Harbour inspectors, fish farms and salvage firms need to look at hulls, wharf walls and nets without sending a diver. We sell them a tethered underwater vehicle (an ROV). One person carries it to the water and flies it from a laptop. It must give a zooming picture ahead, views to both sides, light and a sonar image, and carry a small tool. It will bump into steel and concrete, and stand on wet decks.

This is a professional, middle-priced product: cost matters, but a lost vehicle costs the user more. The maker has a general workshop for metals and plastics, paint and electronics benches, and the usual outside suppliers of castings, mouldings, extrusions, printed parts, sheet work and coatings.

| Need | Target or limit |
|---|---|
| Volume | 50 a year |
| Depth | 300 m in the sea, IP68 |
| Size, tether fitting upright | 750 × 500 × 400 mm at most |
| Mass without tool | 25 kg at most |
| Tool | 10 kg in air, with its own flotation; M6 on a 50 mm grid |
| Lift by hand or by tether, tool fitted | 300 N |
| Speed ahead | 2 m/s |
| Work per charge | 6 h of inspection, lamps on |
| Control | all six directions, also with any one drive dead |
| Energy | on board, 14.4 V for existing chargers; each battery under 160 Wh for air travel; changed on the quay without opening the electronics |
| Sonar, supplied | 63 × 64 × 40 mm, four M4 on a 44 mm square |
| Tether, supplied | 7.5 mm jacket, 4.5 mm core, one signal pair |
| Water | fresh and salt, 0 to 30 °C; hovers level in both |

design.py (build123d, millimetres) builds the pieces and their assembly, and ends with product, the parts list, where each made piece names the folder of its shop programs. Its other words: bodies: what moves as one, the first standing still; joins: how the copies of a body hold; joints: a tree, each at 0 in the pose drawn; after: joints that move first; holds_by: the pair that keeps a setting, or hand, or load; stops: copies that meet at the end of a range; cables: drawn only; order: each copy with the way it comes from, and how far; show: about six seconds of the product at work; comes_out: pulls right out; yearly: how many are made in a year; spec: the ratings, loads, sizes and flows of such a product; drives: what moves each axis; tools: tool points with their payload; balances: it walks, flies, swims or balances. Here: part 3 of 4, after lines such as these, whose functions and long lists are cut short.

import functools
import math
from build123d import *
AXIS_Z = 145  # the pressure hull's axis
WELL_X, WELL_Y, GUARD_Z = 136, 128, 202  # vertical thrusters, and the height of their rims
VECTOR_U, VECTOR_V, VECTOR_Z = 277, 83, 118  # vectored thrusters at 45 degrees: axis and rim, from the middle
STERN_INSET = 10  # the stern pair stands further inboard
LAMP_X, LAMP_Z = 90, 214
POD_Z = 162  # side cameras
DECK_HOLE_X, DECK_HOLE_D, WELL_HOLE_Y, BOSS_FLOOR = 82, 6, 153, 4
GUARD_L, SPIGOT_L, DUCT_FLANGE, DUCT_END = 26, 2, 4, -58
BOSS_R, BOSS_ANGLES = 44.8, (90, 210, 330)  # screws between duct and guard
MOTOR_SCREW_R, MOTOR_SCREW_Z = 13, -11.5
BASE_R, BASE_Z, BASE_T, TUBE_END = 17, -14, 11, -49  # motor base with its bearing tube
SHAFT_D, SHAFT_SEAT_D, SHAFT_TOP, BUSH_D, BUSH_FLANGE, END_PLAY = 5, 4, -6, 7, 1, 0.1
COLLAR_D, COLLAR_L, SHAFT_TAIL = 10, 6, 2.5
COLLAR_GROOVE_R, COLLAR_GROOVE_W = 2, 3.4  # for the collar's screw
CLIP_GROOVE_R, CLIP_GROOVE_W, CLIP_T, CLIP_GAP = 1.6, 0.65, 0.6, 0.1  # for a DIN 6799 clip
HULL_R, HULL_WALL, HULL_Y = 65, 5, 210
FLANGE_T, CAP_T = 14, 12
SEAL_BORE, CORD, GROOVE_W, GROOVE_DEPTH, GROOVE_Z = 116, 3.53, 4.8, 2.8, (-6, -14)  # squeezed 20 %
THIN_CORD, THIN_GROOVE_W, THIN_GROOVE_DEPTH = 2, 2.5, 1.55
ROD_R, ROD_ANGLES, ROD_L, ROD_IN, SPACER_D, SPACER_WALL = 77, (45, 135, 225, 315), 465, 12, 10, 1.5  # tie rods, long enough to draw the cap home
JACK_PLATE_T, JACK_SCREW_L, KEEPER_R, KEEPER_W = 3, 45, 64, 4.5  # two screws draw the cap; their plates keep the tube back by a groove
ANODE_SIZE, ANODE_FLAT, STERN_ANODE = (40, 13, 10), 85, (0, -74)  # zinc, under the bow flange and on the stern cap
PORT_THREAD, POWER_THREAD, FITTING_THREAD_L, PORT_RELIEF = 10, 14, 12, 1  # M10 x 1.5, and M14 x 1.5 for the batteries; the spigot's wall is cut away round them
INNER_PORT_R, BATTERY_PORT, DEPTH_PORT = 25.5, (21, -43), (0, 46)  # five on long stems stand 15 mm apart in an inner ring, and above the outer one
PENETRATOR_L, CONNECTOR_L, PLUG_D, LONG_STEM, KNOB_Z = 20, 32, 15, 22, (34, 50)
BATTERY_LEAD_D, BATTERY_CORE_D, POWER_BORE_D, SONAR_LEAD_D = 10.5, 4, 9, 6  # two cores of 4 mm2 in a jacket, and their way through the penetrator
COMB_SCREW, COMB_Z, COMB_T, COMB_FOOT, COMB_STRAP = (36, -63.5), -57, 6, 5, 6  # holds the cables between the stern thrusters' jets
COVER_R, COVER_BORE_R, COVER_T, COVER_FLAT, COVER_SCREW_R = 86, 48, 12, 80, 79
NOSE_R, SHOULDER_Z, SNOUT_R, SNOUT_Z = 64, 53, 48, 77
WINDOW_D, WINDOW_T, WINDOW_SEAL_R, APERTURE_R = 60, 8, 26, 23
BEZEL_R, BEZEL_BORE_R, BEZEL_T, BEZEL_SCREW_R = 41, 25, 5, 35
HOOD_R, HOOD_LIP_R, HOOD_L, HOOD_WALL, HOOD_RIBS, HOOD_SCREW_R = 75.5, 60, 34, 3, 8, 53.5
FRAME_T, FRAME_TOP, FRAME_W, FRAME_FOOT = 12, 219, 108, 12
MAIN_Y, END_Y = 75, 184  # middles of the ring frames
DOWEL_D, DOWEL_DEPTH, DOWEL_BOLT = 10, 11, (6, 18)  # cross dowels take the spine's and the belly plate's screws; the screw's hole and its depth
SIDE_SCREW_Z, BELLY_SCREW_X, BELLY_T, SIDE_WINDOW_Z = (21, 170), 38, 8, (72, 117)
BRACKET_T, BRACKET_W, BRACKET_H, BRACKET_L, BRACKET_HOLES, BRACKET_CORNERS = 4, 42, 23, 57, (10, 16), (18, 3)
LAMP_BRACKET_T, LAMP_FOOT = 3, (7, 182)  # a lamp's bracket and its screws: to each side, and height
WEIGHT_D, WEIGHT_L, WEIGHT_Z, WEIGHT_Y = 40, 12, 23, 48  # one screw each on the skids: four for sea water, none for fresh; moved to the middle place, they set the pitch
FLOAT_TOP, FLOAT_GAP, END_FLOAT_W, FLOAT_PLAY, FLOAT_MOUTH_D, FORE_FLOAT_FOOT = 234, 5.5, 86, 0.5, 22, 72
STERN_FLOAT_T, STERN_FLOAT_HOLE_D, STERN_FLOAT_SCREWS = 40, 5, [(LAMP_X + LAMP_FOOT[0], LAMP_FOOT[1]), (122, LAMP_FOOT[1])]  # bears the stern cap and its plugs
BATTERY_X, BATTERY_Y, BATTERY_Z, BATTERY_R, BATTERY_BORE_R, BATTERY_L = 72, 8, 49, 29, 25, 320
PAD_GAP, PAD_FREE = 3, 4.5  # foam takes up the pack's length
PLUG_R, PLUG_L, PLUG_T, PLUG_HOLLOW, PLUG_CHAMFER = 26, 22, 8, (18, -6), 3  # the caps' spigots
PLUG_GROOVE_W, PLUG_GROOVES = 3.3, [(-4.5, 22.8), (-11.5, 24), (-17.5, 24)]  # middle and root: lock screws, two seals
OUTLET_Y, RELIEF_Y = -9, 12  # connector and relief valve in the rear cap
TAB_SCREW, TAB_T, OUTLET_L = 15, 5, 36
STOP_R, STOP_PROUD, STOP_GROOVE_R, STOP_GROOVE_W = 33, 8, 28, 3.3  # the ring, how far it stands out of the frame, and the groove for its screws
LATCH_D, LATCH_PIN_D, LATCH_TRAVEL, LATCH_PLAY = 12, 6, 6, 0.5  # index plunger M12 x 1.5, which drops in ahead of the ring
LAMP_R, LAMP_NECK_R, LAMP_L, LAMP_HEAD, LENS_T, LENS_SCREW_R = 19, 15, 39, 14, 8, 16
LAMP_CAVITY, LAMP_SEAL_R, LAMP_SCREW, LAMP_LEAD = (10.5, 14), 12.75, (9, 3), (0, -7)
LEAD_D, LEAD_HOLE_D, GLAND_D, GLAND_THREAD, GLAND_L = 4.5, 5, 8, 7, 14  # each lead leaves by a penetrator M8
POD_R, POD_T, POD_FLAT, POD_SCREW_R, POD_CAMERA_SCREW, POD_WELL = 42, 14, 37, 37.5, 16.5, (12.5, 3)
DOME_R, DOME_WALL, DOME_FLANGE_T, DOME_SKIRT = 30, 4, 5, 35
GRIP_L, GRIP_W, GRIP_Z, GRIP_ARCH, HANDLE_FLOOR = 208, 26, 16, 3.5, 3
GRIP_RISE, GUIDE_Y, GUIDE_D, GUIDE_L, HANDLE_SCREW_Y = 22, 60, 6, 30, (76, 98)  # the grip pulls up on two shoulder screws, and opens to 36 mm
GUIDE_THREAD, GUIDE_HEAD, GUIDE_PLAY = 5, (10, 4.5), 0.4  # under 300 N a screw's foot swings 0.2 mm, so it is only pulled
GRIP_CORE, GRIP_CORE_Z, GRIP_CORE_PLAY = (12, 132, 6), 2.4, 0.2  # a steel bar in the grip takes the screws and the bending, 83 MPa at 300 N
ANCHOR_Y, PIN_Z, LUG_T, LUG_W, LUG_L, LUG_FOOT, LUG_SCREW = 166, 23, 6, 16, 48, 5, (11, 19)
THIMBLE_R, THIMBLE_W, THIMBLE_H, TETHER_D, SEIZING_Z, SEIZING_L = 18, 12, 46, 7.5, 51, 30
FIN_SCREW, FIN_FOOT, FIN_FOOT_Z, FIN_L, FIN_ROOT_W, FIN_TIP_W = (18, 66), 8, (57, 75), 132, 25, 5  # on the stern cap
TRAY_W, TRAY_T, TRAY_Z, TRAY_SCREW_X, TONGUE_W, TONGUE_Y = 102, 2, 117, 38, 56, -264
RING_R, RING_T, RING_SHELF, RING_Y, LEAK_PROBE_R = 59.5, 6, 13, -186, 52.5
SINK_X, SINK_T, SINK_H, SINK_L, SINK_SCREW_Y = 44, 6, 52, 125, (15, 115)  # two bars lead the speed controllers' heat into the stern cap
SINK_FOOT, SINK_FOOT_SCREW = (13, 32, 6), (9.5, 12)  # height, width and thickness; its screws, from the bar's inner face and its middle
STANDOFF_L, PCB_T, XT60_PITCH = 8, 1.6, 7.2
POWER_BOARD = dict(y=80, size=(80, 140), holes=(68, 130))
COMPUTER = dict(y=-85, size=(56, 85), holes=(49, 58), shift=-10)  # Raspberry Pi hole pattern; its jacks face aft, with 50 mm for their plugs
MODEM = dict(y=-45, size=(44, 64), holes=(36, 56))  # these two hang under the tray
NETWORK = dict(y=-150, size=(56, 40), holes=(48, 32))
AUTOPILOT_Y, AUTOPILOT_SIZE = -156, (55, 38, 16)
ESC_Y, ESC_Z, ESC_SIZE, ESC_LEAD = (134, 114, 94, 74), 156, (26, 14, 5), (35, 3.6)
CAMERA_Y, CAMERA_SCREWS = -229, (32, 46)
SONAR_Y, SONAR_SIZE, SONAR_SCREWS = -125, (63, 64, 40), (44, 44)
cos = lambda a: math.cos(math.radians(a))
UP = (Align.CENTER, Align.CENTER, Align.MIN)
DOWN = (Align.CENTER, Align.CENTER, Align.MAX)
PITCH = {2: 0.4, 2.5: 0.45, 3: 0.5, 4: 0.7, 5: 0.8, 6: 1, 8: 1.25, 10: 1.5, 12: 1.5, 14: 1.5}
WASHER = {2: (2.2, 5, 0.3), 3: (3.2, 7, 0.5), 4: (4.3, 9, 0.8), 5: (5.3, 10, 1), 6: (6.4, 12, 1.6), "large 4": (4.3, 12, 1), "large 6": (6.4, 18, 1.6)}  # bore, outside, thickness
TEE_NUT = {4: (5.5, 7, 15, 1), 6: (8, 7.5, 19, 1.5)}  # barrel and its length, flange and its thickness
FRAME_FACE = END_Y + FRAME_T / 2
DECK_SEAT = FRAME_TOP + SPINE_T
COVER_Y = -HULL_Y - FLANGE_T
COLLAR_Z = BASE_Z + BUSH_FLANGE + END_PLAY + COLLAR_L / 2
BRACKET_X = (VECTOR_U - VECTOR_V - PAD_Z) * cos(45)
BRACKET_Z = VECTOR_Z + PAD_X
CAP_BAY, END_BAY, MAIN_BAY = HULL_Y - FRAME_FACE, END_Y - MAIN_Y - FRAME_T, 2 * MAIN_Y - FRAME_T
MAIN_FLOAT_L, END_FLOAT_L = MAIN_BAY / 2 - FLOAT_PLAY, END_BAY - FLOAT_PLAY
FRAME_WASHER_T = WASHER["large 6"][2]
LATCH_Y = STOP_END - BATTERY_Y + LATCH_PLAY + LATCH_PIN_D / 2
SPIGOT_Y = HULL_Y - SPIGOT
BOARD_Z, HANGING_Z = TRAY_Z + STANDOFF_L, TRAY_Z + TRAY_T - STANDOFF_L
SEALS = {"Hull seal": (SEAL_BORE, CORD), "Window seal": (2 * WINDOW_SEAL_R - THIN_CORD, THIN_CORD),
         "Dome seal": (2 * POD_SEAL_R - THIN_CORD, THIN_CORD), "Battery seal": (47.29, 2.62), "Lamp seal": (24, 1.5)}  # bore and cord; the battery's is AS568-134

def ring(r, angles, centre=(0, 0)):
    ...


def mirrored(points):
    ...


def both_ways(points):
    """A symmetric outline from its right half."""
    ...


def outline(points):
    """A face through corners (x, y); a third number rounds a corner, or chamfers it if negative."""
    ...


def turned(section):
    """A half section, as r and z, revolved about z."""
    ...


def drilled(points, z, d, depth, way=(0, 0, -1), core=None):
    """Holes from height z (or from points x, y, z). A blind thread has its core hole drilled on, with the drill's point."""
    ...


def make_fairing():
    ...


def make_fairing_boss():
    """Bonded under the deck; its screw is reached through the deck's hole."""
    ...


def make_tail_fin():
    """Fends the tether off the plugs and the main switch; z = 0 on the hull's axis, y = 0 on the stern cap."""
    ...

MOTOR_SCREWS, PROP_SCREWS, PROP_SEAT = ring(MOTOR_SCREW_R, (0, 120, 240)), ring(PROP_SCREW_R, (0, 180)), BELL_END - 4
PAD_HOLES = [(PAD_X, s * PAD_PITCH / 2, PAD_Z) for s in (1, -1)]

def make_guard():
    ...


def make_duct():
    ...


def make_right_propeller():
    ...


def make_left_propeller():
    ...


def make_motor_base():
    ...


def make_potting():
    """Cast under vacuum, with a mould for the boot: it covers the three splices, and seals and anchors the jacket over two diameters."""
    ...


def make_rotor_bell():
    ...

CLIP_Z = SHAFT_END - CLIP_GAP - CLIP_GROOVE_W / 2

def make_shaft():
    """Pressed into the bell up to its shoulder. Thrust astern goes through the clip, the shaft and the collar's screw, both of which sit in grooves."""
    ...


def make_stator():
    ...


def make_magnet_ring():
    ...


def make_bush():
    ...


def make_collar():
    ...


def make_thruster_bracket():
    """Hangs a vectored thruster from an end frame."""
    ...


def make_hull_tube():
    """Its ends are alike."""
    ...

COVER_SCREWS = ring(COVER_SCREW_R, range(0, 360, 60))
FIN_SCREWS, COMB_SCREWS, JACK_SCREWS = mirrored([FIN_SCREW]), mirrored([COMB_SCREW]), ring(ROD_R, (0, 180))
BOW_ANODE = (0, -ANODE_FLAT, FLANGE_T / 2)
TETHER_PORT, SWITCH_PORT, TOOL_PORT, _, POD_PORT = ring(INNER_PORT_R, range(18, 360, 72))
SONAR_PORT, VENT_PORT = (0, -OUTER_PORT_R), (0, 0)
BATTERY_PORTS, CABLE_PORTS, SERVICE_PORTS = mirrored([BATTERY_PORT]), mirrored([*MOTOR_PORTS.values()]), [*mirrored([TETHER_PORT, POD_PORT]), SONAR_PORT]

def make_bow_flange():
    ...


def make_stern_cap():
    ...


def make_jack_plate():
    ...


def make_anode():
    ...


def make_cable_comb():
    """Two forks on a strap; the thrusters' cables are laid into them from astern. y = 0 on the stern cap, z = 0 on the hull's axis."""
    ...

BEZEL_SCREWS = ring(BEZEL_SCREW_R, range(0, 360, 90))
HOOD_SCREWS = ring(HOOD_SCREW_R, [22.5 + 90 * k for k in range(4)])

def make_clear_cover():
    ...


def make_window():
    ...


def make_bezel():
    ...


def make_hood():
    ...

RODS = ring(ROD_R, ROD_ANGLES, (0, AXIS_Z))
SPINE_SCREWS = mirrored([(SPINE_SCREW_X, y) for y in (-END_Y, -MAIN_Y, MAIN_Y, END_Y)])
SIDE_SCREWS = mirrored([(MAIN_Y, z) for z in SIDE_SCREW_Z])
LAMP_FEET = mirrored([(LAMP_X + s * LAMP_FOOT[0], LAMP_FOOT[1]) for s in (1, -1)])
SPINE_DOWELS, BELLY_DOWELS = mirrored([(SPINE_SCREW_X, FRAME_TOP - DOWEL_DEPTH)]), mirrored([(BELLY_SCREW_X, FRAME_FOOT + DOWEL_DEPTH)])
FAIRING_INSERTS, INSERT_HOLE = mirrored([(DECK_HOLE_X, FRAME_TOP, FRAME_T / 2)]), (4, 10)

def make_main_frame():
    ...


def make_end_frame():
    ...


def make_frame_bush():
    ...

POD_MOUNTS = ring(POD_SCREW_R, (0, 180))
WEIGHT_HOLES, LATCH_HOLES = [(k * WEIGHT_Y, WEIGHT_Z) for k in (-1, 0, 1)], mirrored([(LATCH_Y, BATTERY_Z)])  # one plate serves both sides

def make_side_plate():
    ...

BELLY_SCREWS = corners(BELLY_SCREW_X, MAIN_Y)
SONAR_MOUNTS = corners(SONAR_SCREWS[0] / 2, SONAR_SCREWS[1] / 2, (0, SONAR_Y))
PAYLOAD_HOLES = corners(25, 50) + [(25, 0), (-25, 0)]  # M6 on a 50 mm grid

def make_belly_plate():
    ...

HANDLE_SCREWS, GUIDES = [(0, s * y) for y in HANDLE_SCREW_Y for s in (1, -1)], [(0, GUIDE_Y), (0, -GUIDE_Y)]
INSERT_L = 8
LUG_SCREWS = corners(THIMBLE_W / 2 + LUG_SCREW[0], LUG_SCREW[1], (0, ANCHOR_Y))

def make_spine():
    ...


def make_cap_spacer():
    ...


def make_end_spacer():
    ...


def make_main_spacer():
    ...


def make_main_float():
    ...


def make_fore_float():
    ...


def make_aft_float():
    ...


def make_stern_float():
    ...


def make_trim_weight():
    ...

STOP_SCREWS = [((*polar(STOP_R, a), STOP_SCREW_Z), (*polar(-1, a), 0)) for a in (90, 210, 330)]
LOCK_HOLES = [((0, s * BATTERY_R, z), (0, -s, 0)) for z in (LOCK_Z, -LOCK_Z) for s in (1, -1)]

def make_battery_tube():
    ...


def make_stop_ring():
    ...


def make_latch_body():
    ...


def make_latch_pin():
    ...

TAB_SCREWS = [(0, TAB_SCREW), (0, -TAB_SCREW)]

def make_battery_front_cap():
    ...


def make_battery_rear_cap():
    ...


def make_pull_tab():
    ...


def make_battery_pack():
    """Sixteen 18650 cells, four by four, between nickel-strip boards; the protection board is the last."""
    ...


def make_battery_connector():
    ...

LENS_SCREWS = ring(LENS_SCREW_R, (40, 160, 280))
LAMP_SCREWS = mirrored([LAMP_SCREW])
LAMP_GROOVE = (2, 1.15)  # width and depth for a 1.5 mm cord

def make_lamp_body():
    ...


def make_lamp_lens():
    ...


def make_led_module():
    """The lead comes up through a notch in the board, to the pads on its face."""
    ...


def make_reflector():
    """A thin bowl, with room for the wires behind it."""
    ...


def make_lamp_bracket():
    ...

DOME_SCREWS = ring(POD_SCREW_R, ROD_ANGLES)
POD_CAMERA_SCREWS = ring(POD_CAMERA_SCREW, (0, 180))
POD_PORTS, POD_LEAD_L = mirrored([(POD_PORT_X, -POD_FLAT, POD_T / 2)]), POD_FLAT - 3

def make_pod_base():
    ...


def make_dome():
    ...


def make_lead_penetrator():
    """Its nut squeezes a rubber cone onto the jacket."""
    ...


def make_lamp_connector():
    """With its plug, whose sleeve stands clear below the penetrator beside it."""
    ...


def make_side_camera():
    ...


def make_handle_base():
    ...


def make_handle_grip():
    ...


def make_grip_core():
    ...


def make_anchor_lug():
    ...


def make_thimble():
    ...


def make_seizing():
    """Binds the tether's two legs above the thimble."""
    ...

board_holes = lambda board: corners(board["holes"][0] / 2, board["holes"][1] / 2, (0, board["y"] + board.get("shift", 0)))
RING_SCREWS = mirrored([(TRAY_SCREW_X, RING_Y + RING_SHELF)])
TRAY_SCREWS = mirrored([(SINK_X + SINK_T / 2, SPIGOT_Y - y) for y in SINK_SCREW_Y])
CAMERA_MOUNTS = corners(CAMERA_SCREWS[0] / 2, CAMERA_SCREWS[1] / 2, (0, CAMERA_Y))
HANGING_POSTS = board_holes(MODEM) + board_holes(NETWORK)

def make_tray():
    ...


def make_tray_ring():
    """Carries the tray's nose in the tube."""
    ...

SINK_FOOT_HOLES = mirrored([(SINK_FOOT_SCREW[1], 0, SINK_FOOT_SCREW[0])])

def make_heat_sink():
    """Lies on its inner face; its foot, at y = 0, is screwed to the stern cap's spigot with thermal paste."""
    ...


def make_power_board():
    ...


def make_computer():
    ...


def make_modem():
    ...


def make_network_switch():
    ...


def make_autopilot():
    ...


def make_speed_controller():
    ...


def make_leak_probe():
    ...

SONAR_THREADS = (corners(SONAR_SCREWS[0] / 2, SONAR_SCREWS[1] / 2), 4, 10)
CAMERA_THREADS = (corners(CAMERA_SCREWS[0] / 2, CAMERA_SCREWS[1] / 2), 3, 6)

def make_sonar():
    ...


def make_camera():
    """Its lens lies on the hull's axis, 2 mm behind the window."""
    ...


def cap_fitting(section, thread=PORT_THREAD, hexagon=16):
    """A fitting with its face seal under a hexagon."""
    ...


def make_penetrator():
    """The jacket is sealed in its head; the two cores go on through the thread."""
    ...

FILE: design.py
def make_cable_connector(stem=0):
    r = PLUG_D / 2
    return cap_fitting([(5, 0), (5, 8 + stem), (r, 8 + stem), (r, 24 + stem, 1), (4.5, CONNECTOR_L + stem), (0, CONNECTOR_L + stem)])


def make_main_switch():
    return cap_fitting([(5, 6), (5, KNOB_Z[0]), (PLUG_D / 2, KNOB_Z[0]), (PLUG_D / 2, KNOB_Z[1], -1), (0, KNOB_Z[1])])


def make_vent_plug():
    """It lies low between the stems, and is undone with a hexagon key."""
    with BuildPart() as p:
        add(cap_fitting([(6, 6), (6, 11, -1), (0, 11)]))
        with BuildSketch(Plane.XY.offset(11)):
            RegularPolygon(2.5, 6, major_radius=False)
        extrude(amount=-4, mode=Mode.SUBTRACT)
    return p.part


def make_relief_valve():
    return cap_fitting([(5, 7), (7.5, 7), (7.5, 15, -1), (0, 15)])


def make_depth_sensor():
    return cap_fitting([(5, 8), (1.5, 8), (1.5, 4), (0, 4)])


# ================================================================ standard parts
CAP_HEAD = {2: (3.8, 1.5), 2.5: (4.5, 2), 3: (5.5, 2.5), 4: (7, 3), 5: (8.5, 4), 6: (10, 5)}  # head, key
BUTTON_HEAD = {3: (5.7, 2), 4: (7.6, 2.5), 5: (9.5, 3)}


def socket_screw(head, d, length, key, top, depth):
    with BuildPart() as p:
        add(turned(outline([(0, -length), (d / 2, -length, -0.12 * d), *head, (0, top)])))
        with BuildSketch(Plane.XY.offset(top)):
            RegularPolygon(key / 2, 6, major_radius=False)
        extrude(amount=-depth, mode=Mode.SUBTRACT)
    return p.part


def make_cap_screw(d, length):
    r, key = CAP_HEAD[d][0] / 2, CAP_HEAD[d][1]
    return socket_screw([(d / 2, 0), (r, 0), (r, d, -0.1 * d)], d, length, key, d, 0.55 * d)


def make_button_screw(d, length):
    r, key = BUTTON_HEAD[d][0] / 2, BUTTON_HEAD[d][1]
    return socket_screw([(d / 2, 0), (r, 0), (r, 0.2 * d, 0.15 * d), (0.42 * d, 0.55 * d)], d, length, key, 0.55 * d, 0.35 * d)


def make_countersunk_screw(d, length):
    return socket_screw([(d / 2, -0.62 * d), (1.12 * d, 0)], d, length, BUTTON_HEAD[d][1], 0, 0.4 * d)


def make_set_screw(d, length):
    return socket_screw([(d / 2, 0)], d, length, d / 2, 0, 0.39 * length)


def make_tapping_screw(length, d=2.9):
    with BuildPart() as p:
        add(turned(outline([(0, -length), (0.3, -length), (d / 2, 2.3 - length), (d / 2, 0), (2.75, 0), (2.75, 2.4, 1), (0, 2.4)])))
        with Locations((0, 0, 2.4)), PolarLocations(0, 2, 0, 180):
            Box(3, 0.7, 1.3, align=DOWN, mode=Mode.SUBTRACT)
    return p.part


def make_shoulder_screw():
    """Its shoulder ends at z = 0."""
    r, (head, height) = GUIDE_D / 2, GUIDE_HEAD
    return socket_screw([(GUIDE_THREAD / 2, 0), (r, 0), (r, GUIDE_L), (head / 2, GUIDE_L), (head / 2, GUIDE_L + height, -0.4)], GUIDE_THREAD, GRIP_CORE[2], 3, GUIDE_L + height, 2.5)


def make_jack_screw():
    """A hexagon screw M5, threaded to the head."""
    with BuildPart() as p:
        with BuildSketch():
            RegularPolygon(4, 6, major_radius=False)
        extrude(amount=3.5)
        add(turned(outline([(0, 0), (2.5, 0), (2.5, -JACK_SCREW_L, -0.6), (0, -JACK_SCREW_L)])))
    return p.part


def make_tee_nut(d):
    barrel, length, flange, t = TEE_NUT[d]
    with BuildPart() as p:
        add(turned(outline([(d / 2, -length), (barrel / 2, -length, -0.3), (barrel / 2, 0), (flange / 2, 0), (flange / 2, t), (d / 2, t)])))
    return p.part


def make_cross_dowel():
    """Its thread runs along y, as its slot shows."""
    with BuildPart() as p:
        Cylinder(DOWEL_D / 2, FRAME_T, align=UP)
        chamfer(p.edges().filter_by(GeomType.CIRCLE), 0.5)
        add(drilled([(0, -DOWEL_D, FRAME_T / 2)], 0, 5, 2 * DOWEL_D, (0, 1, 0)), mode=Mode.SUBTRACT)
        Box(1.5, DOWEL_D, 1.5, align=UP, mode=Mode.SUBTRACT)
    return p.part


def make_nut(locking=False):
    with BuildPart() as p:
        with BuildSketch():
            RegularPolygon(5, 6, major_radius=False)
        extrude(amount=5.2)
        if locking:
            add(turned(outline([(0, 5.2), (4.7, 5.2), (4.7, 7, -0.7), (0, 7)])))
        Hole(3)
    return p.part


def make_e_clip():
    with BuildPart() as p:
        with BuildSketch():
            Circle(3.5)
            Circle(CLIP_GROOVE_R, mode=Mode.SUBTRACT)
            add(outline(both_ways([(1.35, 0), (1.35, 5)])).rotate(Axis.Z, 90), mode=Mode.SUBTRACT)
        extrude(amount=CLIP_T)
    return p.part


def make_sleeve(bore, outside, length, align=UP):
    """Washers, inserts and standoffs."""
    with BuildPart() as p:
        Cylinder(outside / 2, length, align=align)
        Hole(bore / 2)
    return p.part


def make_rod(length):
    with BuildPart() as p:
        Cylinder(3, length, align=DOWN)
        chamfer(p.edges().filter_by(GeomType.CIRCLE), 0.6)
    return p.part


def make_o_ring(bore, cord):
    with BuildPart() as p:
        Torus((bore + cord) / 2, cord / 2)
    return p.part


# ================================================================ where things are
X, Y, Z = Vector(1, 0, 0), Vector(0, 1, 0), Vector(0, 0, 1)
SIDES = (1, -1)  # port, starboard
QUARTERS = ((1, -1), (-1, -1), (1, 1), (-1, 1))  # side and end, the bow pair first
FLIP = Rot(180, 0, 0)


def facing(way, y, x=0, z=AXIS_Z):
    """A place whose z points to the bow (-1) or the stern (1), and whose y points up."""
    return Plane((x, y, z), x_dir=(-way, 0, 0), z_dir=(0, way, 0)).location


def abeam(side, x, z=0):
    """A place whose z points outboard, and whose y points up."""
    return Plane((side * x, 0, z), x_dir=(0, side, 0), z_dir=(side, 0, 0)).location


def on(places, points, z=0, turn=Location()):
    """A pattern of points at height z in each of several places."""
    return [place * Pos(*(*p, z)[:3]) * turn for place in places for p in points]


def axis_of(place, way=Z):
    return (place * Pos(way)).position - place.position


HERE, MIDDLE = [Location()], [(0, 0)]
THRUSTERS = [Plane((s * WELL_X, e * WELL_Y, GUARD_Z), x_dir=(0, e, 0), z_dir=Z).location for s, e in QUARTERS] + [
    Plane((s * ((VECTOR_U - VECTOR_V) * cos(45) - STERN_INSET * (e > 0)), e * (VECTOR_U + VECTOR_V) * cos(45), VECTOR_Z), x_dir=Z, z_dir=(-s, e, 0)).location for s, e in QUARTERS]
THRUSTER_NAMES = [f"{'port' if s > 0 else 'starboard'} {'stern' if e > 0 else 'bow'} {kind}" for kind in ("vertical", "vectored") for s, e in QUARTERS]
HANDS = [s * e for s, e in QUARTERS] + [e for s, e in QUARTERS]  # so that their torques cancel in heave, surge and sway
BRACKETS = [Location((s * (BRACKET_X - STERN_INSET * (e > 0)), e * FRAME_FACE, BRACKET_Z), 90 + 90 * e) for s, e in QUARTERS]
BOW, STERN, COVER = facing(-1, -HULL_Y), facing(1, HULL_Y), facing(-1, COVER_Y)
END_FACES = [facing(e, e * FRAME_FACE, z=0) for e in (-1, 1)]
SIDE_PLATES = [abeam(s, FRAME_W) for s in SIDES]
PODS = [abeam(s, FRAME_W + FRAME_T, POD_Z) for s in SIDES]
POD_OUTLETS, LAMP_SOCKETS = ([pod * Pos(POD_PORTS[s * way < 0]) * Rot(90, 0, 0) for pod, s in zip(PODS, SIDES)] for way in (1, -1))
LAMPS = [facing(-1, -FRAME_FACE - LAMP_BRACKET_T, s * LAMP_X, LAMP_Z) for s in SIDES]
BATTERIES = [facing(-1, BATTERY_Y, s * BATTERY_X, BATTERY_Z) for s in SIDES]
FRONT_CAPS, REAR_CAPS = ([facing(e, BATTERY_Y + e * BATTERY_L / 2, s * BATTERY_X, BATTERY_Z) for s in SIDES] for e in (-1, 1))
LATCHES = [Pos(0, -LATCH_Y) * abeam(s, FRAME_W + FRAME_T, BATTERY_Z) for s in SIDES]
FRAMES = [facing(-1, y + FRAME_T / 2, z=0) for y in (-END_Y, -MAIN_Y, MAIN_Y, END_Y)]
RING = facing(1, RING_Y)
SINKS = [Plane((s * SINK_X, SPIGOT_Y, AXIS_Z), x_dir=Z * s, z_dir=X * s).location for s in SIDES]
ANODES = [BOW * Pos(BOW_ANODE) * Rot(90, 0, 0), STERN * Pos(*STERN_ANODE, CAP_T)]
BAYS = {"cap": [-HULL_Y], "end": [FRAME_T / 2 - END_Y, MAIN_Y + FRAME_T / 2], "main": [FRAME_T / 2 - MAIN_Y]}  # where each begins
BOSSES = [Location((s * DECK_HOLE_X, e * MAIN_Y, FRAME_TOP), 90 - 90 * s) for s, e in QUARTERS]

BELLY_Z, PIN = FRAME_FOOT - BELLY_T, Vector(0, ANCHOR_Y, DECK_SEAT + PIN_Z)
FITTED_WEIGHTS = WEIGHT_HOLES[::2]


def port(x, z):
    """A port of the stern cap, on its outer face. Every cable unplugs, the batteries' at their other end, so that the cap draws out with its tray."""
    return Vector(x, HULL_Y + CAP_T, AXIS_Z + z)


in_port = lambda at: facing(1, port(*at).Y, port(*at).X, port(*at).Z)

if __name__ == "__main__":
    cap, button, sunk, tapping = (functools.cache(f) for f in (make_cap_screw, make_button_screw, make_countersunk_screw, make_tapping_screw))
    copies = lambda piece, places: [place * piece for place in places]
    washer, seal = (lambda d: make_sleeve(*WASHER[d])), (lambda name: make_o_ring(*SEALS[f"{name} seal"]))
    both_faces = lambda y, length: [facing(-1, y + length, z=0), facing(1, y, z=0)]  # a float to port and to starboard
    along_rods = lambda bay, start=0: [facing(1, y + start, x, z) for y in BAYS[bay] for x, z in RODS]
    bracket_holes = [(s * BRACKET_HOLES[0], -BRACKET_T, BRACKET_HOLES[1]) for s in SIDES]
    cap_seals = lambda caps: on(caps, [(0, 0, z) for z, _ in PLUG_GROOVES[1:]])
    assembly = Compound(children=[
        Location() * make_fairing(),  # Fairing-1
        *copies(make_fairing_boss(), BOSSES),  # Fairing boss
        *copies(cap(3, 10), on(BOSSES, MIDDLE, BOSS_FLOOR)),  # Fairing screw
        Pos(0, HULL_Y + CAP_T, AXIS_Z) * make_tail_fin(),  # Tail fin-1
        *copies(washer(4), on([STERN], FIN_SCREWS, CAP_T + FIN_FOOT)),  # Fin washer
        *copies(cap(4, 20), on([STERN], FIN_SCREWS, CAP_T + FIN_FOOT + WASHER[4][2])),  # Fin screw

        *copies(make_guard(), THRUSTERS),  # Guard
        *copies(make_duct(), THRUSTERS),  # Duct
        *copies(make_sleeve(3, 4, 6, DOWN), on(THRUSTERS, PAD_HOLES, turn=Rot(0, 90, 0))),  # Duct insert
        *copies(tapping(13), on(THRUSTERS, ring(BOSS_R, BOSS_ANGLES), -GUARD_L - DUCT_FLANGE, FLIP)),  # Duct screw
        *copies(make_motor_base(), THRUSTERS),  # Motor base
        *copies(make_potting(), THRUSTERS),  # Potting
        *copies(cap(3, 8), on(THRUSTERS, MOTOR_SCREWS, MOTOR_SCREW_Z)),  # Motor screw
        *copies(make_bush(), on(THRUSTERS, MIDDLE, BASE_Z)),  # Collar bush
        *copies(make_bush(), on(THRUSTERS, MIDDLE, TUBE_END, FLIP)),  # Bell bush
        *copies(make_stator(), THRUSTERS),  # Stator
        *copies(make_magnet_ring(), THRUSTERS),  # Magnet ring
        *copies(make_rotor_bell(), THRUSTERS),  # Rotor bell
        *copies(make_shaft(), THRUSTERS),  # Shaft
        *copies(make_e_clip(), on(THRUSTERS, MIDDLE, CLIP_Z - CLIP_T / 2)),  # Shaft clip
        *copies(make_collar(), on(THRUSTERS, MIDDLE, COLLAR_Z)),  # Collar
        *copies(make_set_screw(3, 3), on(THRUSTERS, [(COLLAR_GROOVE_R + 3, 0)], COLLAR_Z, Rot(0, 90, 0))),  # Collar screw
        *copies(make_right_propeller(), [t for t, hand in zip(THRUSTERS, HANDS) if hand > 0]),  # Right propeller
        *copies(make_left_propeller(), [t for t, hand in zip(THRUSTERS, HANDS) if hand < 0]),  # Left propeller
        *copies(cap(3, 8), on(THRUSTERS, PROP_SCREWS, PROP_SEAT, FLIP)),  # Propeller screw
        *copies(washer(3), on(THRUSTERS[:4], [(x + FRAME_T, y, z) for x, y, z in PAD_HOLES], turn=Rot(0, 90, 0))),  # Vertical thruster washer
        *copies(cap(3, 20), on(THRUSTERS[:4], [(x + FRAME_T + WASHER[3][2], y, z) for x, y, z in PAD_HOLES], turn=Rot(0, 90, 0))),  # Vertical thruster screw
        *copies(cap(3, 10), on(THRUSTERS[4:], [(x + BRACKET_T, y, z) for x, y, z in PAD_HOLES], turn=Rot(0, 90, 0))),  # Vectored thruster screw
        *copies(make_thruster_bracket(), BRACKETS),  # Thruster bracket
        *copies(cap(4, 16), on(BRACKETS, bracket_holes, turn=Rot(90, 0, 0))),  # Bracket screw
        *copies(make_tee_nut(4), on(BRACKETS, [(x, FRAME_T, z) for x, _, z in bracket_holes], turn=Rot(-90, 0, 0))),  # Bracket nut

        facing(-1, 0) * make_hull_tube(),  # Hull tube-1
        BOW * make_bow_flange(),  # Bow flange-1
        STERN * make_stern_cap(),  # Stern cap-1
        *copies(seal("Hull"), on([BOW, STERN], [(0, 0, z) for z in GROOVE_Z]) + on([COVER], MIDDLE, -GROOVE_DEPTH / 2)),  # Hull seal
        *copies(make_rod(ROD_L), on([BOW], ring(ROD_R, ROD_ANGLES), ROD_IN)),  # Tie rod
        *copies(washer(6), on([STERN], ring(ROD_R, ROD_ANGLES), CAP_T)),  # Tie rod washer
        *copies(make_nut(True), on([STERN], ring(ROD_R, ROD_ANGLES), CAP_T + WASHER[6][2])),  # Tie rod nut
        *copies(make_jack_plate(), [Pos(0, 0, AXIS_Z) * END_FACES[1] * Rot(0, 0, a) for a in (0, 180)]),  # Jack plate
        *copies(make_jack_screw(), on([STERN], JACK_SCREWS, JACK_PLATE_T - CAP_BAY + JACK_SCREW_L)),  # Jack screw
        *copies(make_anode(), ANODES),  # Anode
        *copies(button(5, 16), on(ANODES, MIDDLE, ANODE_SIZE[2])),  # Anode screw
        COVER * make_clear_cover(),  # Clear cover-1
        *copies(washer(5), on([COVER], COVER_SCREWS, COVER_T)),  # Cover washer
        *copies(cap(5, 25), on([COVER], COVER_SCREWS, COVER_T + WASHER[5][2])),  # Cover screw
        COVER * Pos(0, 0, SNOUT_Z - WINDOW_T - THIN_GROOVE_DEPTH / 2) * seal("Window"),  # Window seal-1
        COVER * Pos(0, 0, SNOUT_Z - WINDOW_T) * make_window(),  # Window-1
        COVER * Pos(0, 0, SNOUT_Z) * make_bezel(),  # Bezel-1
        *copies(button(3, 12), on([COVER], BEZEL_SCREWS, SNOUT_Z + BEZEL_T)),  # Bezel screw
        COVER * Pos(0, 0, SHOULDER_Z) * make_hood(),  # Hood-1
        *copies(button(3, 10), on([COVER], HOOD_SCREWS, SHOULDER_Z + HOOD_WALL)),  # Hood screw
        *copies(make_penetrator(), map(in_port, BATTERY_PORTS)),  # Penetrator
        *copies(make_cable_connector(), map(in_port, CABLE_PORTS)),  # Cable connector
        *copies(make_cable_connector(LONG_STEM), map(in_port, SERVICE_PORTS)),  # Service connector
        in_port(VENT_PORT) * make_vent_plug(),  # Vent plug-1
        in_port(DEPTH_PORT) * make_depth_sensor(),  # Depth sensor-1
        in_port(SWITCH_PORT) * make_main_switch(),  # Main switch-1
        Pos(0, HULL_Y + CAP_T, AXIS_Z) * make_cable_comb(),  # Cable comb-1
        *copies(cap(4, 16), on([STERN], COMB_SCREWS, CAP_T + COMB_FOOT)),  # Comb screw

        *copies(make_end_frame(), FRAMES[::3]),  # End frame
        *copies(make_main_frame(), FRAMES[1:3]),  # Main frame
        *copies(make_frame_bush(), on(FRAMES, RODS)),  # Frame bush
        *copies(washer("large 6"), on(FRAMES[:3], RODS, turn=FLIP)),  # Bush washer
        *copies(make_cross_dowel(), on(FRAMES, SPINE_DOWELS)),  # Spine dowel
        *copies(make_cross_dowel(), on(FRAMES[1:3], BELLY_DOWELS)),  # Belly dowel
        *copies(make_sleeve(3, 4, 6, DOWN), on(FRAMES[1:3], FAIRING_INSERTS, turn=Rot(-90, 0, 0))),  # Fairing insert
        *copies(make_cap_spacer(), along_rods("cap")),  # Cap spacer
        *copies(make_end_spacer(), along_rods("end", FRAME_WASHER_T)),  # End spacer
        *copies(make_main_spacer(), along_rods("main", FRAME_WASHER_T)),  # Main spacer
        *copies(washer(6), on(END_FACES[1:], RODS, JACK_PLATE_T)),  # Frame washer
        *copies(make_nut(True), on(END_FACES[1:], RODS, JACK_PLATE_T + WASHER[6][2])),  # Frame nut
        *copies(make_fore_float(), both_faces(BAYS["end"][0] + FLOAT_PLAY / 2, END_FLOAT_L)),  # Fore float
        *copies(make_aft_float(), both_faces(BAYS["end"][1] + FLOAT_PLAY / 2, END_FLOAT_L)),  # Aft float
        *copies(make_main_float(), [at for y in (-MAIN_BAY / 2, 0) for at in both_faces(y + FLOAT_PLAY / 2, MAIN_FLOAT_L)]),  # Main float
        *copies(make_stern_float(), both_faces(FRAME_FACE, STERN_FLOAT_T)),  # Stern float
        *copies(washer("large 4"), on(END_FACES[1:], mirrored(STERN_FLOAT_SCREWS), STERN_FLOAT_T)),  # Float washer
        *copies(cap(4, 50), on(END_FACES[1:], mirrored(STERN_FLOAT_SCREWS), STERN_FLOAT_T + WASHER["large 4"][2])),  # Float screw
        *copies(make_side_plate(), SIDE_PLATES),  # Side plate
        *copies(button(5, 25), on(SIDE_PLATES, SIDE_SCREWS, FRAME_T)),  # Side plate screw
        *copies(make_tee_nut(6), on(SIDE_PLATES, WEIGHT_HOLES, turn=FLIP)),  # Trim nut
        *copies(make_trim_weight(), on(SIDE_PLATES, FITTED_WEIGHTS, FRAME_T)),  # Trim weight
        *copies(cap(6, 25), on(SIDE_PLATES, FITTED_WEIGHTS, FRAME_T + WEIGHT_L)),  # Trim screw
        Pos(0, 0, BELLY_Z) * make_belly_plate(),  # Belly plate-1
        *copies(sunk(5, 25), on(HERE, BELLY_SCREWS, BELLY_Z, FLIP)),  # Belly screw
        *copies(make_tee_nut(6), on(HERE, PAYLOAD_HOLES, FRAME_FOOT)),  # Payload nut
        Pos(0, SONAR_Y, FRAME_FOOT) * make_sonar(),  # Sonar-1
        *copies(sunk(4, 16), on(HERE, SONAR_MOUNTS, BELLY_Z, FLIP)),  # Sonar screw

        Pos(0, 0, FRAME_TOP) * make_spine(),  # Spine-1
        *copies(sunk(5, 25), on(HERE, SPINE_SCREWS, DECK_SEAT)),  # Spine screw
        Pos(0, 0, DECK_SEAT) * make_handle_base(),  # Handle base-1
        *copies(make_sleeve(4, 5, INSERT_L, DOWN), on(HERE, HANDLE_SCREWS, DECK_SEAT, FLIP)),  # Handle insert
        *copies(sunk(4, 16), on(HERE, HANDLE_SCREWS, FRAME_TOP, FLIP)),  # Handle screw
        Pos(0, 0, DECK_SEAT + GRIP_Z) * make_handle_grip(),  # Handle grip-1
        Pos(0, 0, DECK_SEAT + GRIP_Z + GRIP_CORE_Z) * make_grip_core(),  # Grip core-1
        *copies(make_shoulder_screw(), on(HERE, GUIDES, DECK_SEAT + GRIP_Z + GRIP_CORE_Z, FLIP)),  # Grip screw
        *copies(make_anchor_lug(), [Location((s * THIMBLE_W / 2, ANCHOR_Y, DECK_SEAT), 90 - 90 * s) for s in SIDES]),  # Anchor lug
        *copies(cap(4, 12), on(HERE, LUG_SCREWS, DECK_SEAT + LUG_FOOT)),  # Lug screw
        Pos(PIN) * make_thimble(),  # Thimble-1
        Pos(PIN) * abeam(1, THIMBLE_W / 2 + LUG_T) * cap(6, 35),  # Anchor bolt-1
        Pos(PIN) * abeam(-1, THIMBLE_W / 2 + LUG_T) * make_nut(True),  # Anchor nut-1
        Pos(PIN + Z * SEIZING_Z) * make_seizing(),  # Seizing-1

        *copies(make_battery_tube(), BATTERIES),  # Battery tube
        *copies(make_battery_pack(), on(REAR_CAPS, MIDDLE, -PLUG_L)),  # Battery pack
        *copies(make_sleeve(36, 48, PAD_FREE), on(FRONT_CAPS, MIDDLE, -PLUG_L - PAD_GAP)),  # Battery pad
        *copies(make_battery_front_cap(), FRONT_CAPS),  # Battery front cap
        *copies(make_battery_rear_cap(), REAR_CAPS),  # Battery rear cap
        *copies(seal("Battery"), cap_seals(FRONT_CAPS + REAR_CAPS)),  # Battery seal
        *copies(make_set_screw(3, 6), [at * Plane(Vector(hole) + Vector(way) * (BATTERY_R - PLUG_GROOVES[0][1] - 6), z_dir=-Vector(way)).location for at in BATTERIES for hole, way in LOCK_HOLES]),  # Battery lock screw
        *copies(make_battery_connector(), on(REAR_CAPS, [(0, OUTLET_Y)], PLUG_T)),  # Battery connector
        *copies(make_relief_valve(), on(REAR_CAPS, [(0, RELIEF_Y)], PLUG_T, Rot(0, 0, 30))),  # Relief valve
        *copies(make_pull_tab(), on(FRONT_CAPS, MIDDLE, PLUG_T)),  # Pull tab
        *copies(button(4, 12), on(FRONT_CAPS, TAB_SCREWS, PLUG_T + TAB_T)),  # Pull tab screw
        *copies(make_stop_ring(), BATTERIES),  # Stop ring
        *copies(make_set_screw(3, STOP_R - STOP_GROOVE_R), [at * Plane(hole, z_dir=-Vector(way)).location for at in BATTERIES for hole, way in STOP_SCREWS]),  # Stop ring screw
        *copies(make_latch_body(), LATCHES),  # Battery latch
        *copies(make_latch_pin(), LATCHES),  # Latch pin

        *copies(make_lamp_body(), LAMPS),  # Lamp body
        *copies(make_led_module(), on(LAMPS, MIDDLE, LAMP_L - LAMP_CAVITY[1])),  # LED module
        *copies(make_reflector(), on(LAMPS, MIDDLE, LAMP_L - LAMP_CAVITY[1] + PCB_T)),  # Reflector
        *copies(seal("Lamp"), on(LAMPS, MIDDLE, LAMP_L - LAMP_GROOVE[1] / 2)),  # Lamp seal
        *copies(make_lamp_lens(), on(LAMPS, MIDDLE, LAMP_L)),  # Lamp lens
        *copies(washer(2), on(LAMPS, LENS_SCREWS, LAMP_L + LENS_T)),  # Lens washer
        *copies(cap(2, 12), on(LAMPS, LENS_SCREWS, LAMP_L + LENS_T + WASHER[2][2])),  # Lens screw
        *copies(make_lamp_bracket(), on(LAMPS, MIDDLE, -LAMP_BRACKET_T)),  # Lamp bracket
        *copies(cap(3, 8), on(LAMPS, LAMP_SCREWS, -LAMP_BRACKET_T, FLIP)),  # Lamp screw
        *copies(cap(4, 12), on(END_FACES[:1], LAMP_FEET, LAMP_BRACKET_T)),  # Lamp foot screw
        *copies(make_pod_base(), PODS),  # Pod base
        *copies(make_lead_penetrator(), on(LAMPS, [LAMP_LEAD], turn=FLIP) + POD_OUTLETS),  # Lead penetrator
        *copies(make_lamp_connector(), LAMP_SOCKETS),  # Lamp connector
        *copies(sunk(4, 20), on(PODS, POD_MOUNTS, -FRAME_T, FLIP)),  # Pod screw
        *copies(make_side_camera(), on(PODS, MIDDLE, POD_T)),  # Side camera
        *copies(cap(2, 8), on(PODS, POD_CAMERA_SCREWS, POD_T + 3)),  # Side camera screw
        *copies(seal("Dome"), on(PODS, MIDDLE, POD_T - THIN_GROOVE_DEPTH / 2)),  # Dome seal
        *copies(make_dome(), on(PODS, MIDDLE, POD_T)),  # Dome
        *copies(cap(3, 12), on(PODS, DOME_SCREWS, POD_T + DOME_FLANGE_T)),  # Dome screw

        Pos(0, 0, TRAY_Z) * make_tray(),  # Tray-1
        RING * make_tray_ring(),  # Tray ring-1
        *copies(tapping(9.5), on(HERE, RING_SCREWS, TRAY_Z + TRAY_T)),  # Ring screw
        *copies(make_heat_sink(), SINKS),  # Heat sink
        *copies(cap(3, 12), on(SINKS, [(x, SINK_FOOT[2], z) for x, _, z in SINK_FOOT_HOLES], turn=Rot(-90, 0, 0))),  # Heat sink screw
        *copies(cap(3, 8), on(HERE, TRAY_SCREWS, TRAY_Z, FLIP)),  # Tray screw
        *copies(make_sleeve(3, 4.2, STANDOFF_L), on(HERE, board_holes(POWER_BOARD), TRAY_Z) + on(HERE, HANGING_POSTS, TRAY_Z + TRAY_T, FLIP)),  # Standoff
        *copies(make_sleeve(2.5, 4.2, STANDOFF_L), on(HERE, board_holes(COMPUTER), TRAY_Z)),  # Computer standoff
        Pos(0, POWER_BOARD["y"], BOARD_Z) * make_power_board(),  # Power board-1
        Pos(0, MODEM["y"], HANGING_Z) * FLIP * make_modem(),  # Modem-1
        Pos(0, NETWORK["y"], HANGING_Z) * FLIP * make_network_switch(),  # Network switch-1
        Pos(0, COMPUTER["y"], BOARD_Z) * make_computer(),  # Computer-1
        *copies(cap(3, 6), on(HERE, board_holes(POWER_BOARD), BOARD_Z + PCB_T) + on(HERE, HANGING_POSTS, HANGING_Z - PCB_T, FLIP)),  # Board screw
        *copies(cap(2.5, 6), on(HERE, board_holes(COMPUTER), BOARD_Z + PCB_T)),  # Computer screw
        Pos(0, AUTOPILOT_Y, TRAY_Z + TRAY_T) * make_autopilot(),  # Autopilot-1
        *copies(make_speed_controller(), [Plane((s * SINK_X, y, ESC_Z), x_dir=Z, z_dir=-X * s).location for s in SIDES for y in ESC_Y]),  # Speed controller
        RING * Pos(0, -LEAK_PROBE_R, RING_T) * make_leak_probe(),  # Leak probe-1
        Pos(0, CAMERA_Y, TRAY_Z + TRAY_T) * make_camera(),  # Camera-1
        *copies(cap(3, 6), on(HERE, CAMERA_MOUNTS, TRAY_Z, FLIP)),  # Camera screw
    ])


# ================================================================ pieces
ORANGE, BLACK, ANODISED, STEEL = "#d2491e paint", "black plastic", "black anodised", "stainless steel"
ALUMINIUM, SHEET_ALUMINIUM, STAINLESS = "aluminium 6061-T6", "aluminium 5052-H32", "stainless steel 316"


def made(material, finish, *names):
    return {name: {"folder": name.lower().replace(" ", "_"), "material": material, "finish": finish} for name in names}


def standard(size, *names, finish=STEEL, material=STAINLESS):
    return {name: {"bought": size, "material": material, "finish": finish} for name in names}


def unit(name, material, finish, grams, *threads):
    return {"bought": name, "material": material, "finish": finish, "grams": grams, **({"threads": list(threads)} if threads else {})}


def male(d, length):
    return {"male": True, "d": d, "pitch": PITCH[d], "from": [0, 0, 0], "to": [0, 0, -length]}


def female(points, d, depth):
    return [{"male": False, "d": d, "pitch": PITCH[d], "from": [*p, 0], "to": [*p, depth]} for p in points]


def tee_nut(d, grams):
    _, length, flange, t = TEE_NUT[d]
    return unit(f"ribbed tee nut M{d}, flange {flange}, stainless", STAINLESS, STEEL, grams, {"male": False, "d": d, "pitch": PITCH[d], "from": [0, 0, -length], "to": [0, 0, t]})


FITTING = male(PORT_THREAD, FITTING_THREAD_L)
BUSH = unit("flanged plain bush 5 x 7 x 5, flange 11, plastic", "acetal (POM)", "#d8d2b0 plastic", 0.22)
CROSS_DOWEL = unit("cross dowel barrel nut M5, 10 x 12, slotted, stainless", STAINLESS, STEEL, 6.2,
                   {"male": False, "d": 5, "pitch": PITCH[5], "from": [0, -DOWEL_D / 2, FRAME_T / 2], "to": [0, DOWEL_D / 2, FRAME_T / 2]})
PLUNGER = f"index plunger M12x1.5, short, pin {LATCH_PIN_D}, travel {LATCH_TRAVEL}, with rest position, stainless"
MOTOR = "frameless outrunner motor 28 x 14, 540 KV, 16 V 25 A, sealed for flooded running"
PIECES = {
    **made("ABS", ORANGE, "Fairing"), **made("ABS", BLACK, "Fairing boss"),
    **made("PA12", ORANGE, "Tail fin"), **made("PC", "#dc4c28 plastic", "Guard"), **made("PC", BLACK, "Duct"),
    **made("PA12", BLACK, "Right propeller", "Left propeller", "Hood", "Handle base", "Handle grip", "Thimble", "Pull tab", "Tray ring", "Cable comb"),
    **made(ALUMINIUM, ANODISED, "Motor base", "Hull tube", "Bow flange", "Stern cap", "Bezel", "Spine", "Anchor lug", "Cap spacer", "End spacer", "Main spacer",
           "Battery tube", "Battery front cap", "Battery rear cap", "Lamp body", "Pod base", "Frame bush", "Stop ring"), **made(ALUMINIUM, "aluminium", "Heat sink"),
    **made(SHEET_ALUMINIUM, ANODISED, "Thruster bracket", "Lamp bracket", "Jack plate"), **made(SHEET_ALUMINIUM, "aluminium", "Tray"),
    **made(STAINLESS, STEEL, "Rotor bell", "Shaft", "Trim weight", "Grip core"),
    **made("acrylic", "clear", "Clear cover", "Lamp lens"),
    **made("HDPE", BLACK, "End frame", "Main frame", "Side plate", "Belly plate"),
    **made("foam", "dark grey plastic", "Fore float", "Main float", "Aft float", "Stern float"),  # rigid closed-cell PVC of 250 kg/m3 (grade HCP 50: works at 300 m, crushes at 500), not a soft foam
    **made("FR4", "green plastic", "Power board"),

    "Stator": unit(MOTOR, "copper", "dark green paint", 46), "Magnet ring": unit(MOTOR, "steel", STEEL, 28),
    "Collar bush": BUSH, "Bell bush": BUSH,
    "Collar": unit("shaft collar DIN 705 A5, stainless", STAINLESS, STEEL, 2.7, {"male": False, "d": 3, "pitch": 0.5, "from": [COLLAR_D / 2, 0, 0], "to": [SHAFT_D / 2, 0, 0]}),
    "Window": unit(f"optical window {WINDOW_D} x {WINDOW_T}, bevelled, toughened borosilicate glass", "glass", "clear", 50),
    "Dome": unit("acrylic dome port 60 mm, 300 m", "acrylic", "clear", 68),
    "Seizing": unit("seizing of waxed twine under self-amalgamating tape", "rubber", "black rubber", 12),
    "Potting": unit("marine epoxy potting compound", "resin", "black plastic", 5),
    "Lead penetrator": unit(f"cable penetrator M8 with face seal and compression gland for {LEAD_D} mm cable, 300 m", "aluminium", ANODISED, 5, male(GLAND_D, GLAND_THREAD)),
    "Lamp connector": unit("dry-mate bulkhead connector M8 with face seal, 3 poles 3 A, 300 m, with its keyed plug", "aluminium", ANODISED, 8, male(GLAND_D, GLAND_THREAD)),
    "Anode": unit("sacrificial zinc anode 40 x 13 x 10, hole 5.5", "zinc", "zinc", 34),
    "Penetrator": unit(f"cable penetrator M14 x 1.5 with face seal and compression gland for {BATTERY_LEAD_D} mm cable, 300 m", "aluminium", "red anodised", 16, male(POWER_THREAD, FITTING_THREAD_L)),
    "Cable connector": unit("dry-mate bulkhead connector M10 x 1.5 with face seal, 3 poles 25 A, 300 m, with its keyed plug", "aluminium", ANODISED, 18, FITTING),
    "Service connector": unit("dry-mate bulkhead connector M10 x 1.5 with face seal, long stem, 8 poles 5 A, 300 m, with its keyed plug or blank", "aluminium", ANODISED, 25, FITTING),
    "Relief valve": unit("pressure relief and vent valve M10 x 1.5 with face seal, opens outward at 0.7 bar", "aluminium", ANODISED, 11, FITTING),
    "Battery pad": unit(f"self-adhesive foam ring 48 x 36 x {PAD_FREE}", "foam", "dark grey plastic", 0.5),
    "Float washer": unit("large washer ISO7093 M4, 12 x 1, stainless", STAINLESS, STEEL, 0.8),
    "Bush washer": unit("large washer ISO7093 M6, 18 x 1.6, stainless", STAINLESS, STEEL, 2.8),
    "Bracket nut": tee_nut(4, 2), "Trim nut": tee_nut(6, 4), "Payload nut": tee_nut(6, 4),
    "Spine dowel": CROSS_DOWEL, "Belly dowel": CROSS_DOWEL,

    "Grip screw": unit(f"precision shoulder screw {GUIDE_D} x {GUIDE_L}, M{GUIDE_THREAD} x {GRIP_CORE[2]}, stainless", STAINLESS, STEEL, 10, male(GUIDE_THREAD, GRIP_CORE[2])),
    "Vent plug": unit("vent and vacuum test plug M10 x 1.5 with face seal, hexagon socket", "aluminium", ANODISED, 9, FITTING),
    "Depth sensor": unit("depth and temperature sensor 30 bar, M10 x 1.5, I2C", "aluminium", ANODISED, 8, FITTING),
    "Main switch": unit("sealed rotary main switch 24 V 5 A, M10 x 1.5, long stem", "aluminium", "red anodised", 24, FITTING),
    "Battery connector": unit(f"wet-mate bulkhead connector M14 x 1.5 with face seal, anodised body, 2 poles 40 A, with its plug for {BATTERY_LEAD_D} mm cable", "aluminium", "black rubber", 30, male(POWER_THREAD, 16)),
    "Battery pack": unit("lithium-ion battery pack 4S4P 14.4 V 9 Ah 40 A, with protection board, fuse and thermistor", "steel", "#2a62b8 plastic", 790),
    "Battery latch": unit(PLUNGER, STAINLESS, STEEL, 13, male(LATCH_D, FRAME_T)), "Latch pin": unit(PLUNGER, STAINLESS, BLACK, 12),
    "LED module": unit("white LED lamp module 14.4 V 15 W with dimming driver for 9 to 36 V and thermal fold-back at 70 C, on a 20 mm aluminium board", "aluminium", "#f4ecc0 plastic", 3),
    "Reflector": unit("LED reflector 20 mm", "PC", "chrome", 2),
    "Camera": unit("Ethernet zoom camera 1080p, 6 to 96 mm, 12 V 5 W", "aluminium", BLACK, 300, *female(*CAMERA_THREADS)),
    "Side camera": unit("USB camera module 1080p, 5 V 1 W", "ABS", "#b9bcc0 plastic", 25),
    "Sonar": unit("imaging sonar 720 kHz, 12 V 5 W, Ethernet, 300 m", "aluminium", BLACK, 435, *female(*SONAR_THREADS)),
    "Computer": unit("single-board computer 85 x 56, 5 V 6 W", "FR4", "green plastic", 46),
    "Modem": unit("two-wire tether modem board, 12 V 3 W", "FR4", "#1d3f8a plastic", 30),
    "Network switch": unit("Ethernet switch board, 5 ports, 5 V 1 W", "FR4", "green plastic", 15),
    "Autopilot": unit("autopilot with gyroscope, accelerometer and compass, 5 V 2 W", "ABS", "dark grey plastic", 33),
    "Speed controller": unit("brushless speed controller 7 to 26 V 30 A, reversing, sensorless, with throttle ramp", "FR4", "#1d3f8a plastic", 9),
    "Leak probe": unit("leak sensor probe", "FR4", "#1d3f8a plastic", 1),

    # Fasteners are A4 stainless. In wet aluminium they go in with barrier paste, and two anodes guard the hull. In metal they are locked
    # by a nylon patch, never by anaerobic threadlocker, which cracks acrylic and polycarbonate. Paste and patch have no join
    **standard("ISO4762 M2x8", "Side camera screw"), **standard("ISO4762 M2x12", "Lens screw"), **standard("ISO4762 M2.5x6", "Computer screw"),
    **standard("ISO4762 M3x6", "Board screw", "Camera screw"), **standard("ISO4762 M3x8", "Motor screw", "Propeller screw", "Lamp screw", "Tray screw"), **standard("ISO4762 M3x10", "Vectored thruster screw", "Fairing screw"),
    **standard("ISO4762 M3x12", "Dome screw", "Heat sink screw"), **standard("ISO4762 M3x20", "Vertical thruster screw"),
    **standard("ISO4762 M4x12", "Lamp foot screw", "Lug screw"), **standard("ISO4762 M4x16", "Bracket screw", "Comb screw"), **standard("ISO4762 M4x20", "Fin screw"),
    **standard("ISO4762 M4x50", "Float screw"), **standard("ISO4762 M5x25", "Cover screw"), **standard(f"ISO4017 M5x{JACK_SCREW_L}", "Jack screw"), **standard("ISO4762 M6x25", "Trim screw"), **standard("DIN6799 3.2", "Shaft clip"), **standard("ISO4762 M6x35", "Anchor bolt", finish="black oxide"),
    **standard("ISO7380 M3x10", "Hood screw", finish="black oxide"), **standard("ISO7380 M3x12", "Bezel screw"), **standard("ISO7380 M4x12", "Pull tab screw"), **standard("ISO7380 M5x16", "Anode screw"), **standard("ISO7380 M5x25", "Side plate screw"),
    **standard("ISO10642 M4x16", "Sonar screw", "Handle screw"), **standard("ISO10642 M4x20", "Pod screw"), **standard("ISO10642 M5x25", "Spine screw", "Belly screw"),
    **standard("ISO4026 M3x3", "Collar screw"), **standard("ISO4026 M3x5", "Stop ring screw"), **standard("ISO4026 M3x6", "Battery lock screw"), **standard("TAPPING 2.9x13", "Duct screw"), **standard("TAPPING 2.9x9.5", "Ring screw"),
    **standard(f"ROD M6x{ROD_L}", "Tie rod"), **standard("ISO7040 M6", "Tie rod nut", "Frame nut"), **standard("ISO7040 M6", "Anchor nut", finish="black oxide"),
    **standard("ISO7089 M2", "Lens washer"), **standard("ISO7089 M3", "Vertical thruster washer"), **standard("ISO7089 M4", "Fin washer"), **standard("ISO7089 M5", "Cover washer"), **standard("ISO7089 M6", "Frame washer"),
    **standard("NYLON M6", "Tie rod washer", finish="white plastic", material="PA6"),
    **standard("INSERT M3x6", "Duct insert", "Fairing insert"), **standard(f"INSERT M4x{INSERT_L}", "Handle insert"),
    **standard("STANDOFF M3x8", "Standoff"), **standard("STANDOFF M2.5x8", "Computer standoff"),
    **{name: {"bought": f"ORING {bore}x{cord}", "material": "rubber NBR", "finish": "black rubber"} for name, (bore, cord) in SEALS.items()},
}
PIECES["Shaft clip"]["flexible"] = True  # springs over its groove
PIECES["Bow flange"]["threads"] = female(ring(ROD_R, ROD_ANGLES), 6, FLANGE_T)


def n(name, *numbers):
    return [f"{name}-{k}" for k in numbers]


def some(name, count, lot=0):
    """The names of a piece's copies, count at a time."""
    return n(name, *range(lot * count + 1, (lot + 1) * count + 1))


def propeller(k):
    return f"{'Right' if HANDS[k] > 0 else 'Left'} propeller-{HANDS[:k + 1].count(HANDS[k])}"


def rotor(k):
    return [propeller(k), *some("Propeller screw", 2, k), *(f"{name}-{k + 1}" for name in ("Rotor bell", "Shaft", "Shaft clip", "Magnet ring", "Collar", "Collar screw"))]


def battery(k):
    counts = {"Battery lock screw": 4, "Stop ring screw": 3, "Pull tab screw": 2, "Battery seal": 2} | dict.fromkeys(
        ("Battery tube", "Battery pack", "Battery pad", "Battery front cap", "Battery rear cap", "Battery connector", "Relief valve", "Pull tab", "Stop ring"), 1)
    return [copy for name, count in counts.items() for copy in some(name, count, k)] + some("Battery seal", 2, k + 2)


def pressed_into_frame(k):
    """The frames are counted from the bow."""
    own = some("Belly dowel", 2, k - 1) + some("Fairing insert", 2, k - 1) if k in (1, 2) else some("Bracket nut", 4, k // 3)
    return some("Frame bush", 4, k) + some("Spine dowel", 2, k) + own


FRAME_NAMES, SIDE_NAMES = ["End frame-1", "Main frame-1", "Main frame-2", "End frame-2"], ("port", "starboard")
JOINS = [
    *([f"{a}-{k}", f"{b}-{k}", how] for k in range(1, 9) for a, b, how in (
        ("Stator", "Motor base", "glue"), ("Potting", "Motor base", "glue"), ("Collar bush", "Motor base", "press"), ("Bell bush", "Motor base", "press"), ("Magnet ring", "Rotor bell", "glue"), ("Shaft", "Rotor bell", "press"))),
    # the knurled inserts are melted in, not pressed cold
    *([insert, f"Duct-{k + 1}", "press"] for k in range(8) for insert in some("Duct insert", 2, k)),
    *([insert, "Handle base-1", "press"] for insert in some("Handle insert", 4)),
    *([part, frame, "press"] for k, frame in enumerate(FRAME_NAMES) for part in pressed_into_frame(k)),
    *([nut, f"Side plate-{k + 1}", "press"] for k in range(2) for nut in some("Trim nut", len(WEIGHT_HOLES), k)),
    *([nut, "Belly plate-1", "press"] for nut in some("Payload nut", 6)),
    *([boss, "Fairing-1", "glue"] for boss in some("Fairing boss", 4)),
    *([post, "Tray-1", "press"] for post in some("Standoff", 12) + some("Computer standoff", 4)),
    # by thermal and by damping tape, which peel off
    *([part, f"Heat sink-{k + 1}", "glue"] for k in range(2) for part in some("Speed controller", 4, k)), ["Autopilot-1", "Tray-1", "glue"],
    *([f"LED module-{k}", f"Lamp body-{k}", "glue"] for k in (1, 2)),
    *([f"Battery pack-{k}", f"{part}-{k}", "glue"] for k in (1, 2) for part in ("Battery rear cap", "Battery pad")),
    ["Leak probe-1", "Tray ring-1", "glue"],  # by tape
]

# ================================================================ order of assembly
listed = lambda v: [round(c, 4) for c in v]


def put(names, way=None, travel=30):
    return {"put": [names] if isinstance(names, str) else names, **({"from": listed(way), "travel": travel} if way else {})}


def group(name, *steps):
    return {"group": name, "steps": list(steps)}


def thruster_steps(k):
    up, pad = axis_of(THRUSTERS[k]), axis_of(THRUSTERS[k], X)
    one, name = (lambda piece: f"{piece}-{k + 1}"), THRUSTER_NAMES[k]
    return [group(f"{name} rotor", put(one("Rotor bell")), put(one("Shaft"), up, 60), put(one("Shaft clip"), pad, 25), put(one("Magnet ring"), up, 45)),
            group(f"{name} duct", put(one("Duct")), put(some("Duct insert", 2, k), pad, 10)),
            group(name, put(one("Motor base")), put(one("Collar bush"), up, 10), put(one("Bell bush"), -up, 10), put(one("Stator"), -up), {"put": [one("Potting")], "in_place": "poured"},
                  put(f"@{name} rotor", -up, 50), put(one("Collar"), up, 10), put(one("Collar screw"), pad, 15), put(one("Guard"), up), put(some("Motor screw", 3, k), up, 50),
                  put(propeller(k), -up, 40), put(some("Propeller screw", 2, k), -up, 35), put(f"@{name} duct", -up, 60), put(some("Duct screw", 3, k), -up, 45))]


def lamp_steps(k):
    one = lambda piece: f"{piece}-{k + 1}"
    return group(f"lamp {k + 1}", put(one("Lamp body")), put(one("LED module"), -Y), put(one("Reflector"), -Y), put(one("Lamp seal"), -Y), put(one("Lamp lens"), -Y),
                 put(some("Lens washer", 3, k), -Y), put(some("Lens screw", 3, k), -Y), put(one("Lead penetrator"), Y), put(one("Lamp bracket"), Y), put(some("Lamp screw", 2, k), Y))


def side_steps(k):
    one, out = (lambda piece: f"{piece}-{k + 1}"), X * SIDES[k]
    return [group(f"pod {k + 1}", put(one("Pod base")), put(f"Lead penetrator-{k + 3}", -Z), put(one("Lamp connector"), -Z), put(one("Side camera"), out), put(some("Side camera screw", 2, k), out, 55), put(one("Dome seal"), out, 50),
                  put(one("Dome"), out, 50), put(some("Dome screw", 4, k), out, 75)),
            group(f"side {k + 1}", put(one("Side plate")), put(some("Trim nut", len(WEIGHT_HOLES), k), -out, 15), put(f"@pod {k + 1}", out), put(some("Pod screw", 2, k), -out))]
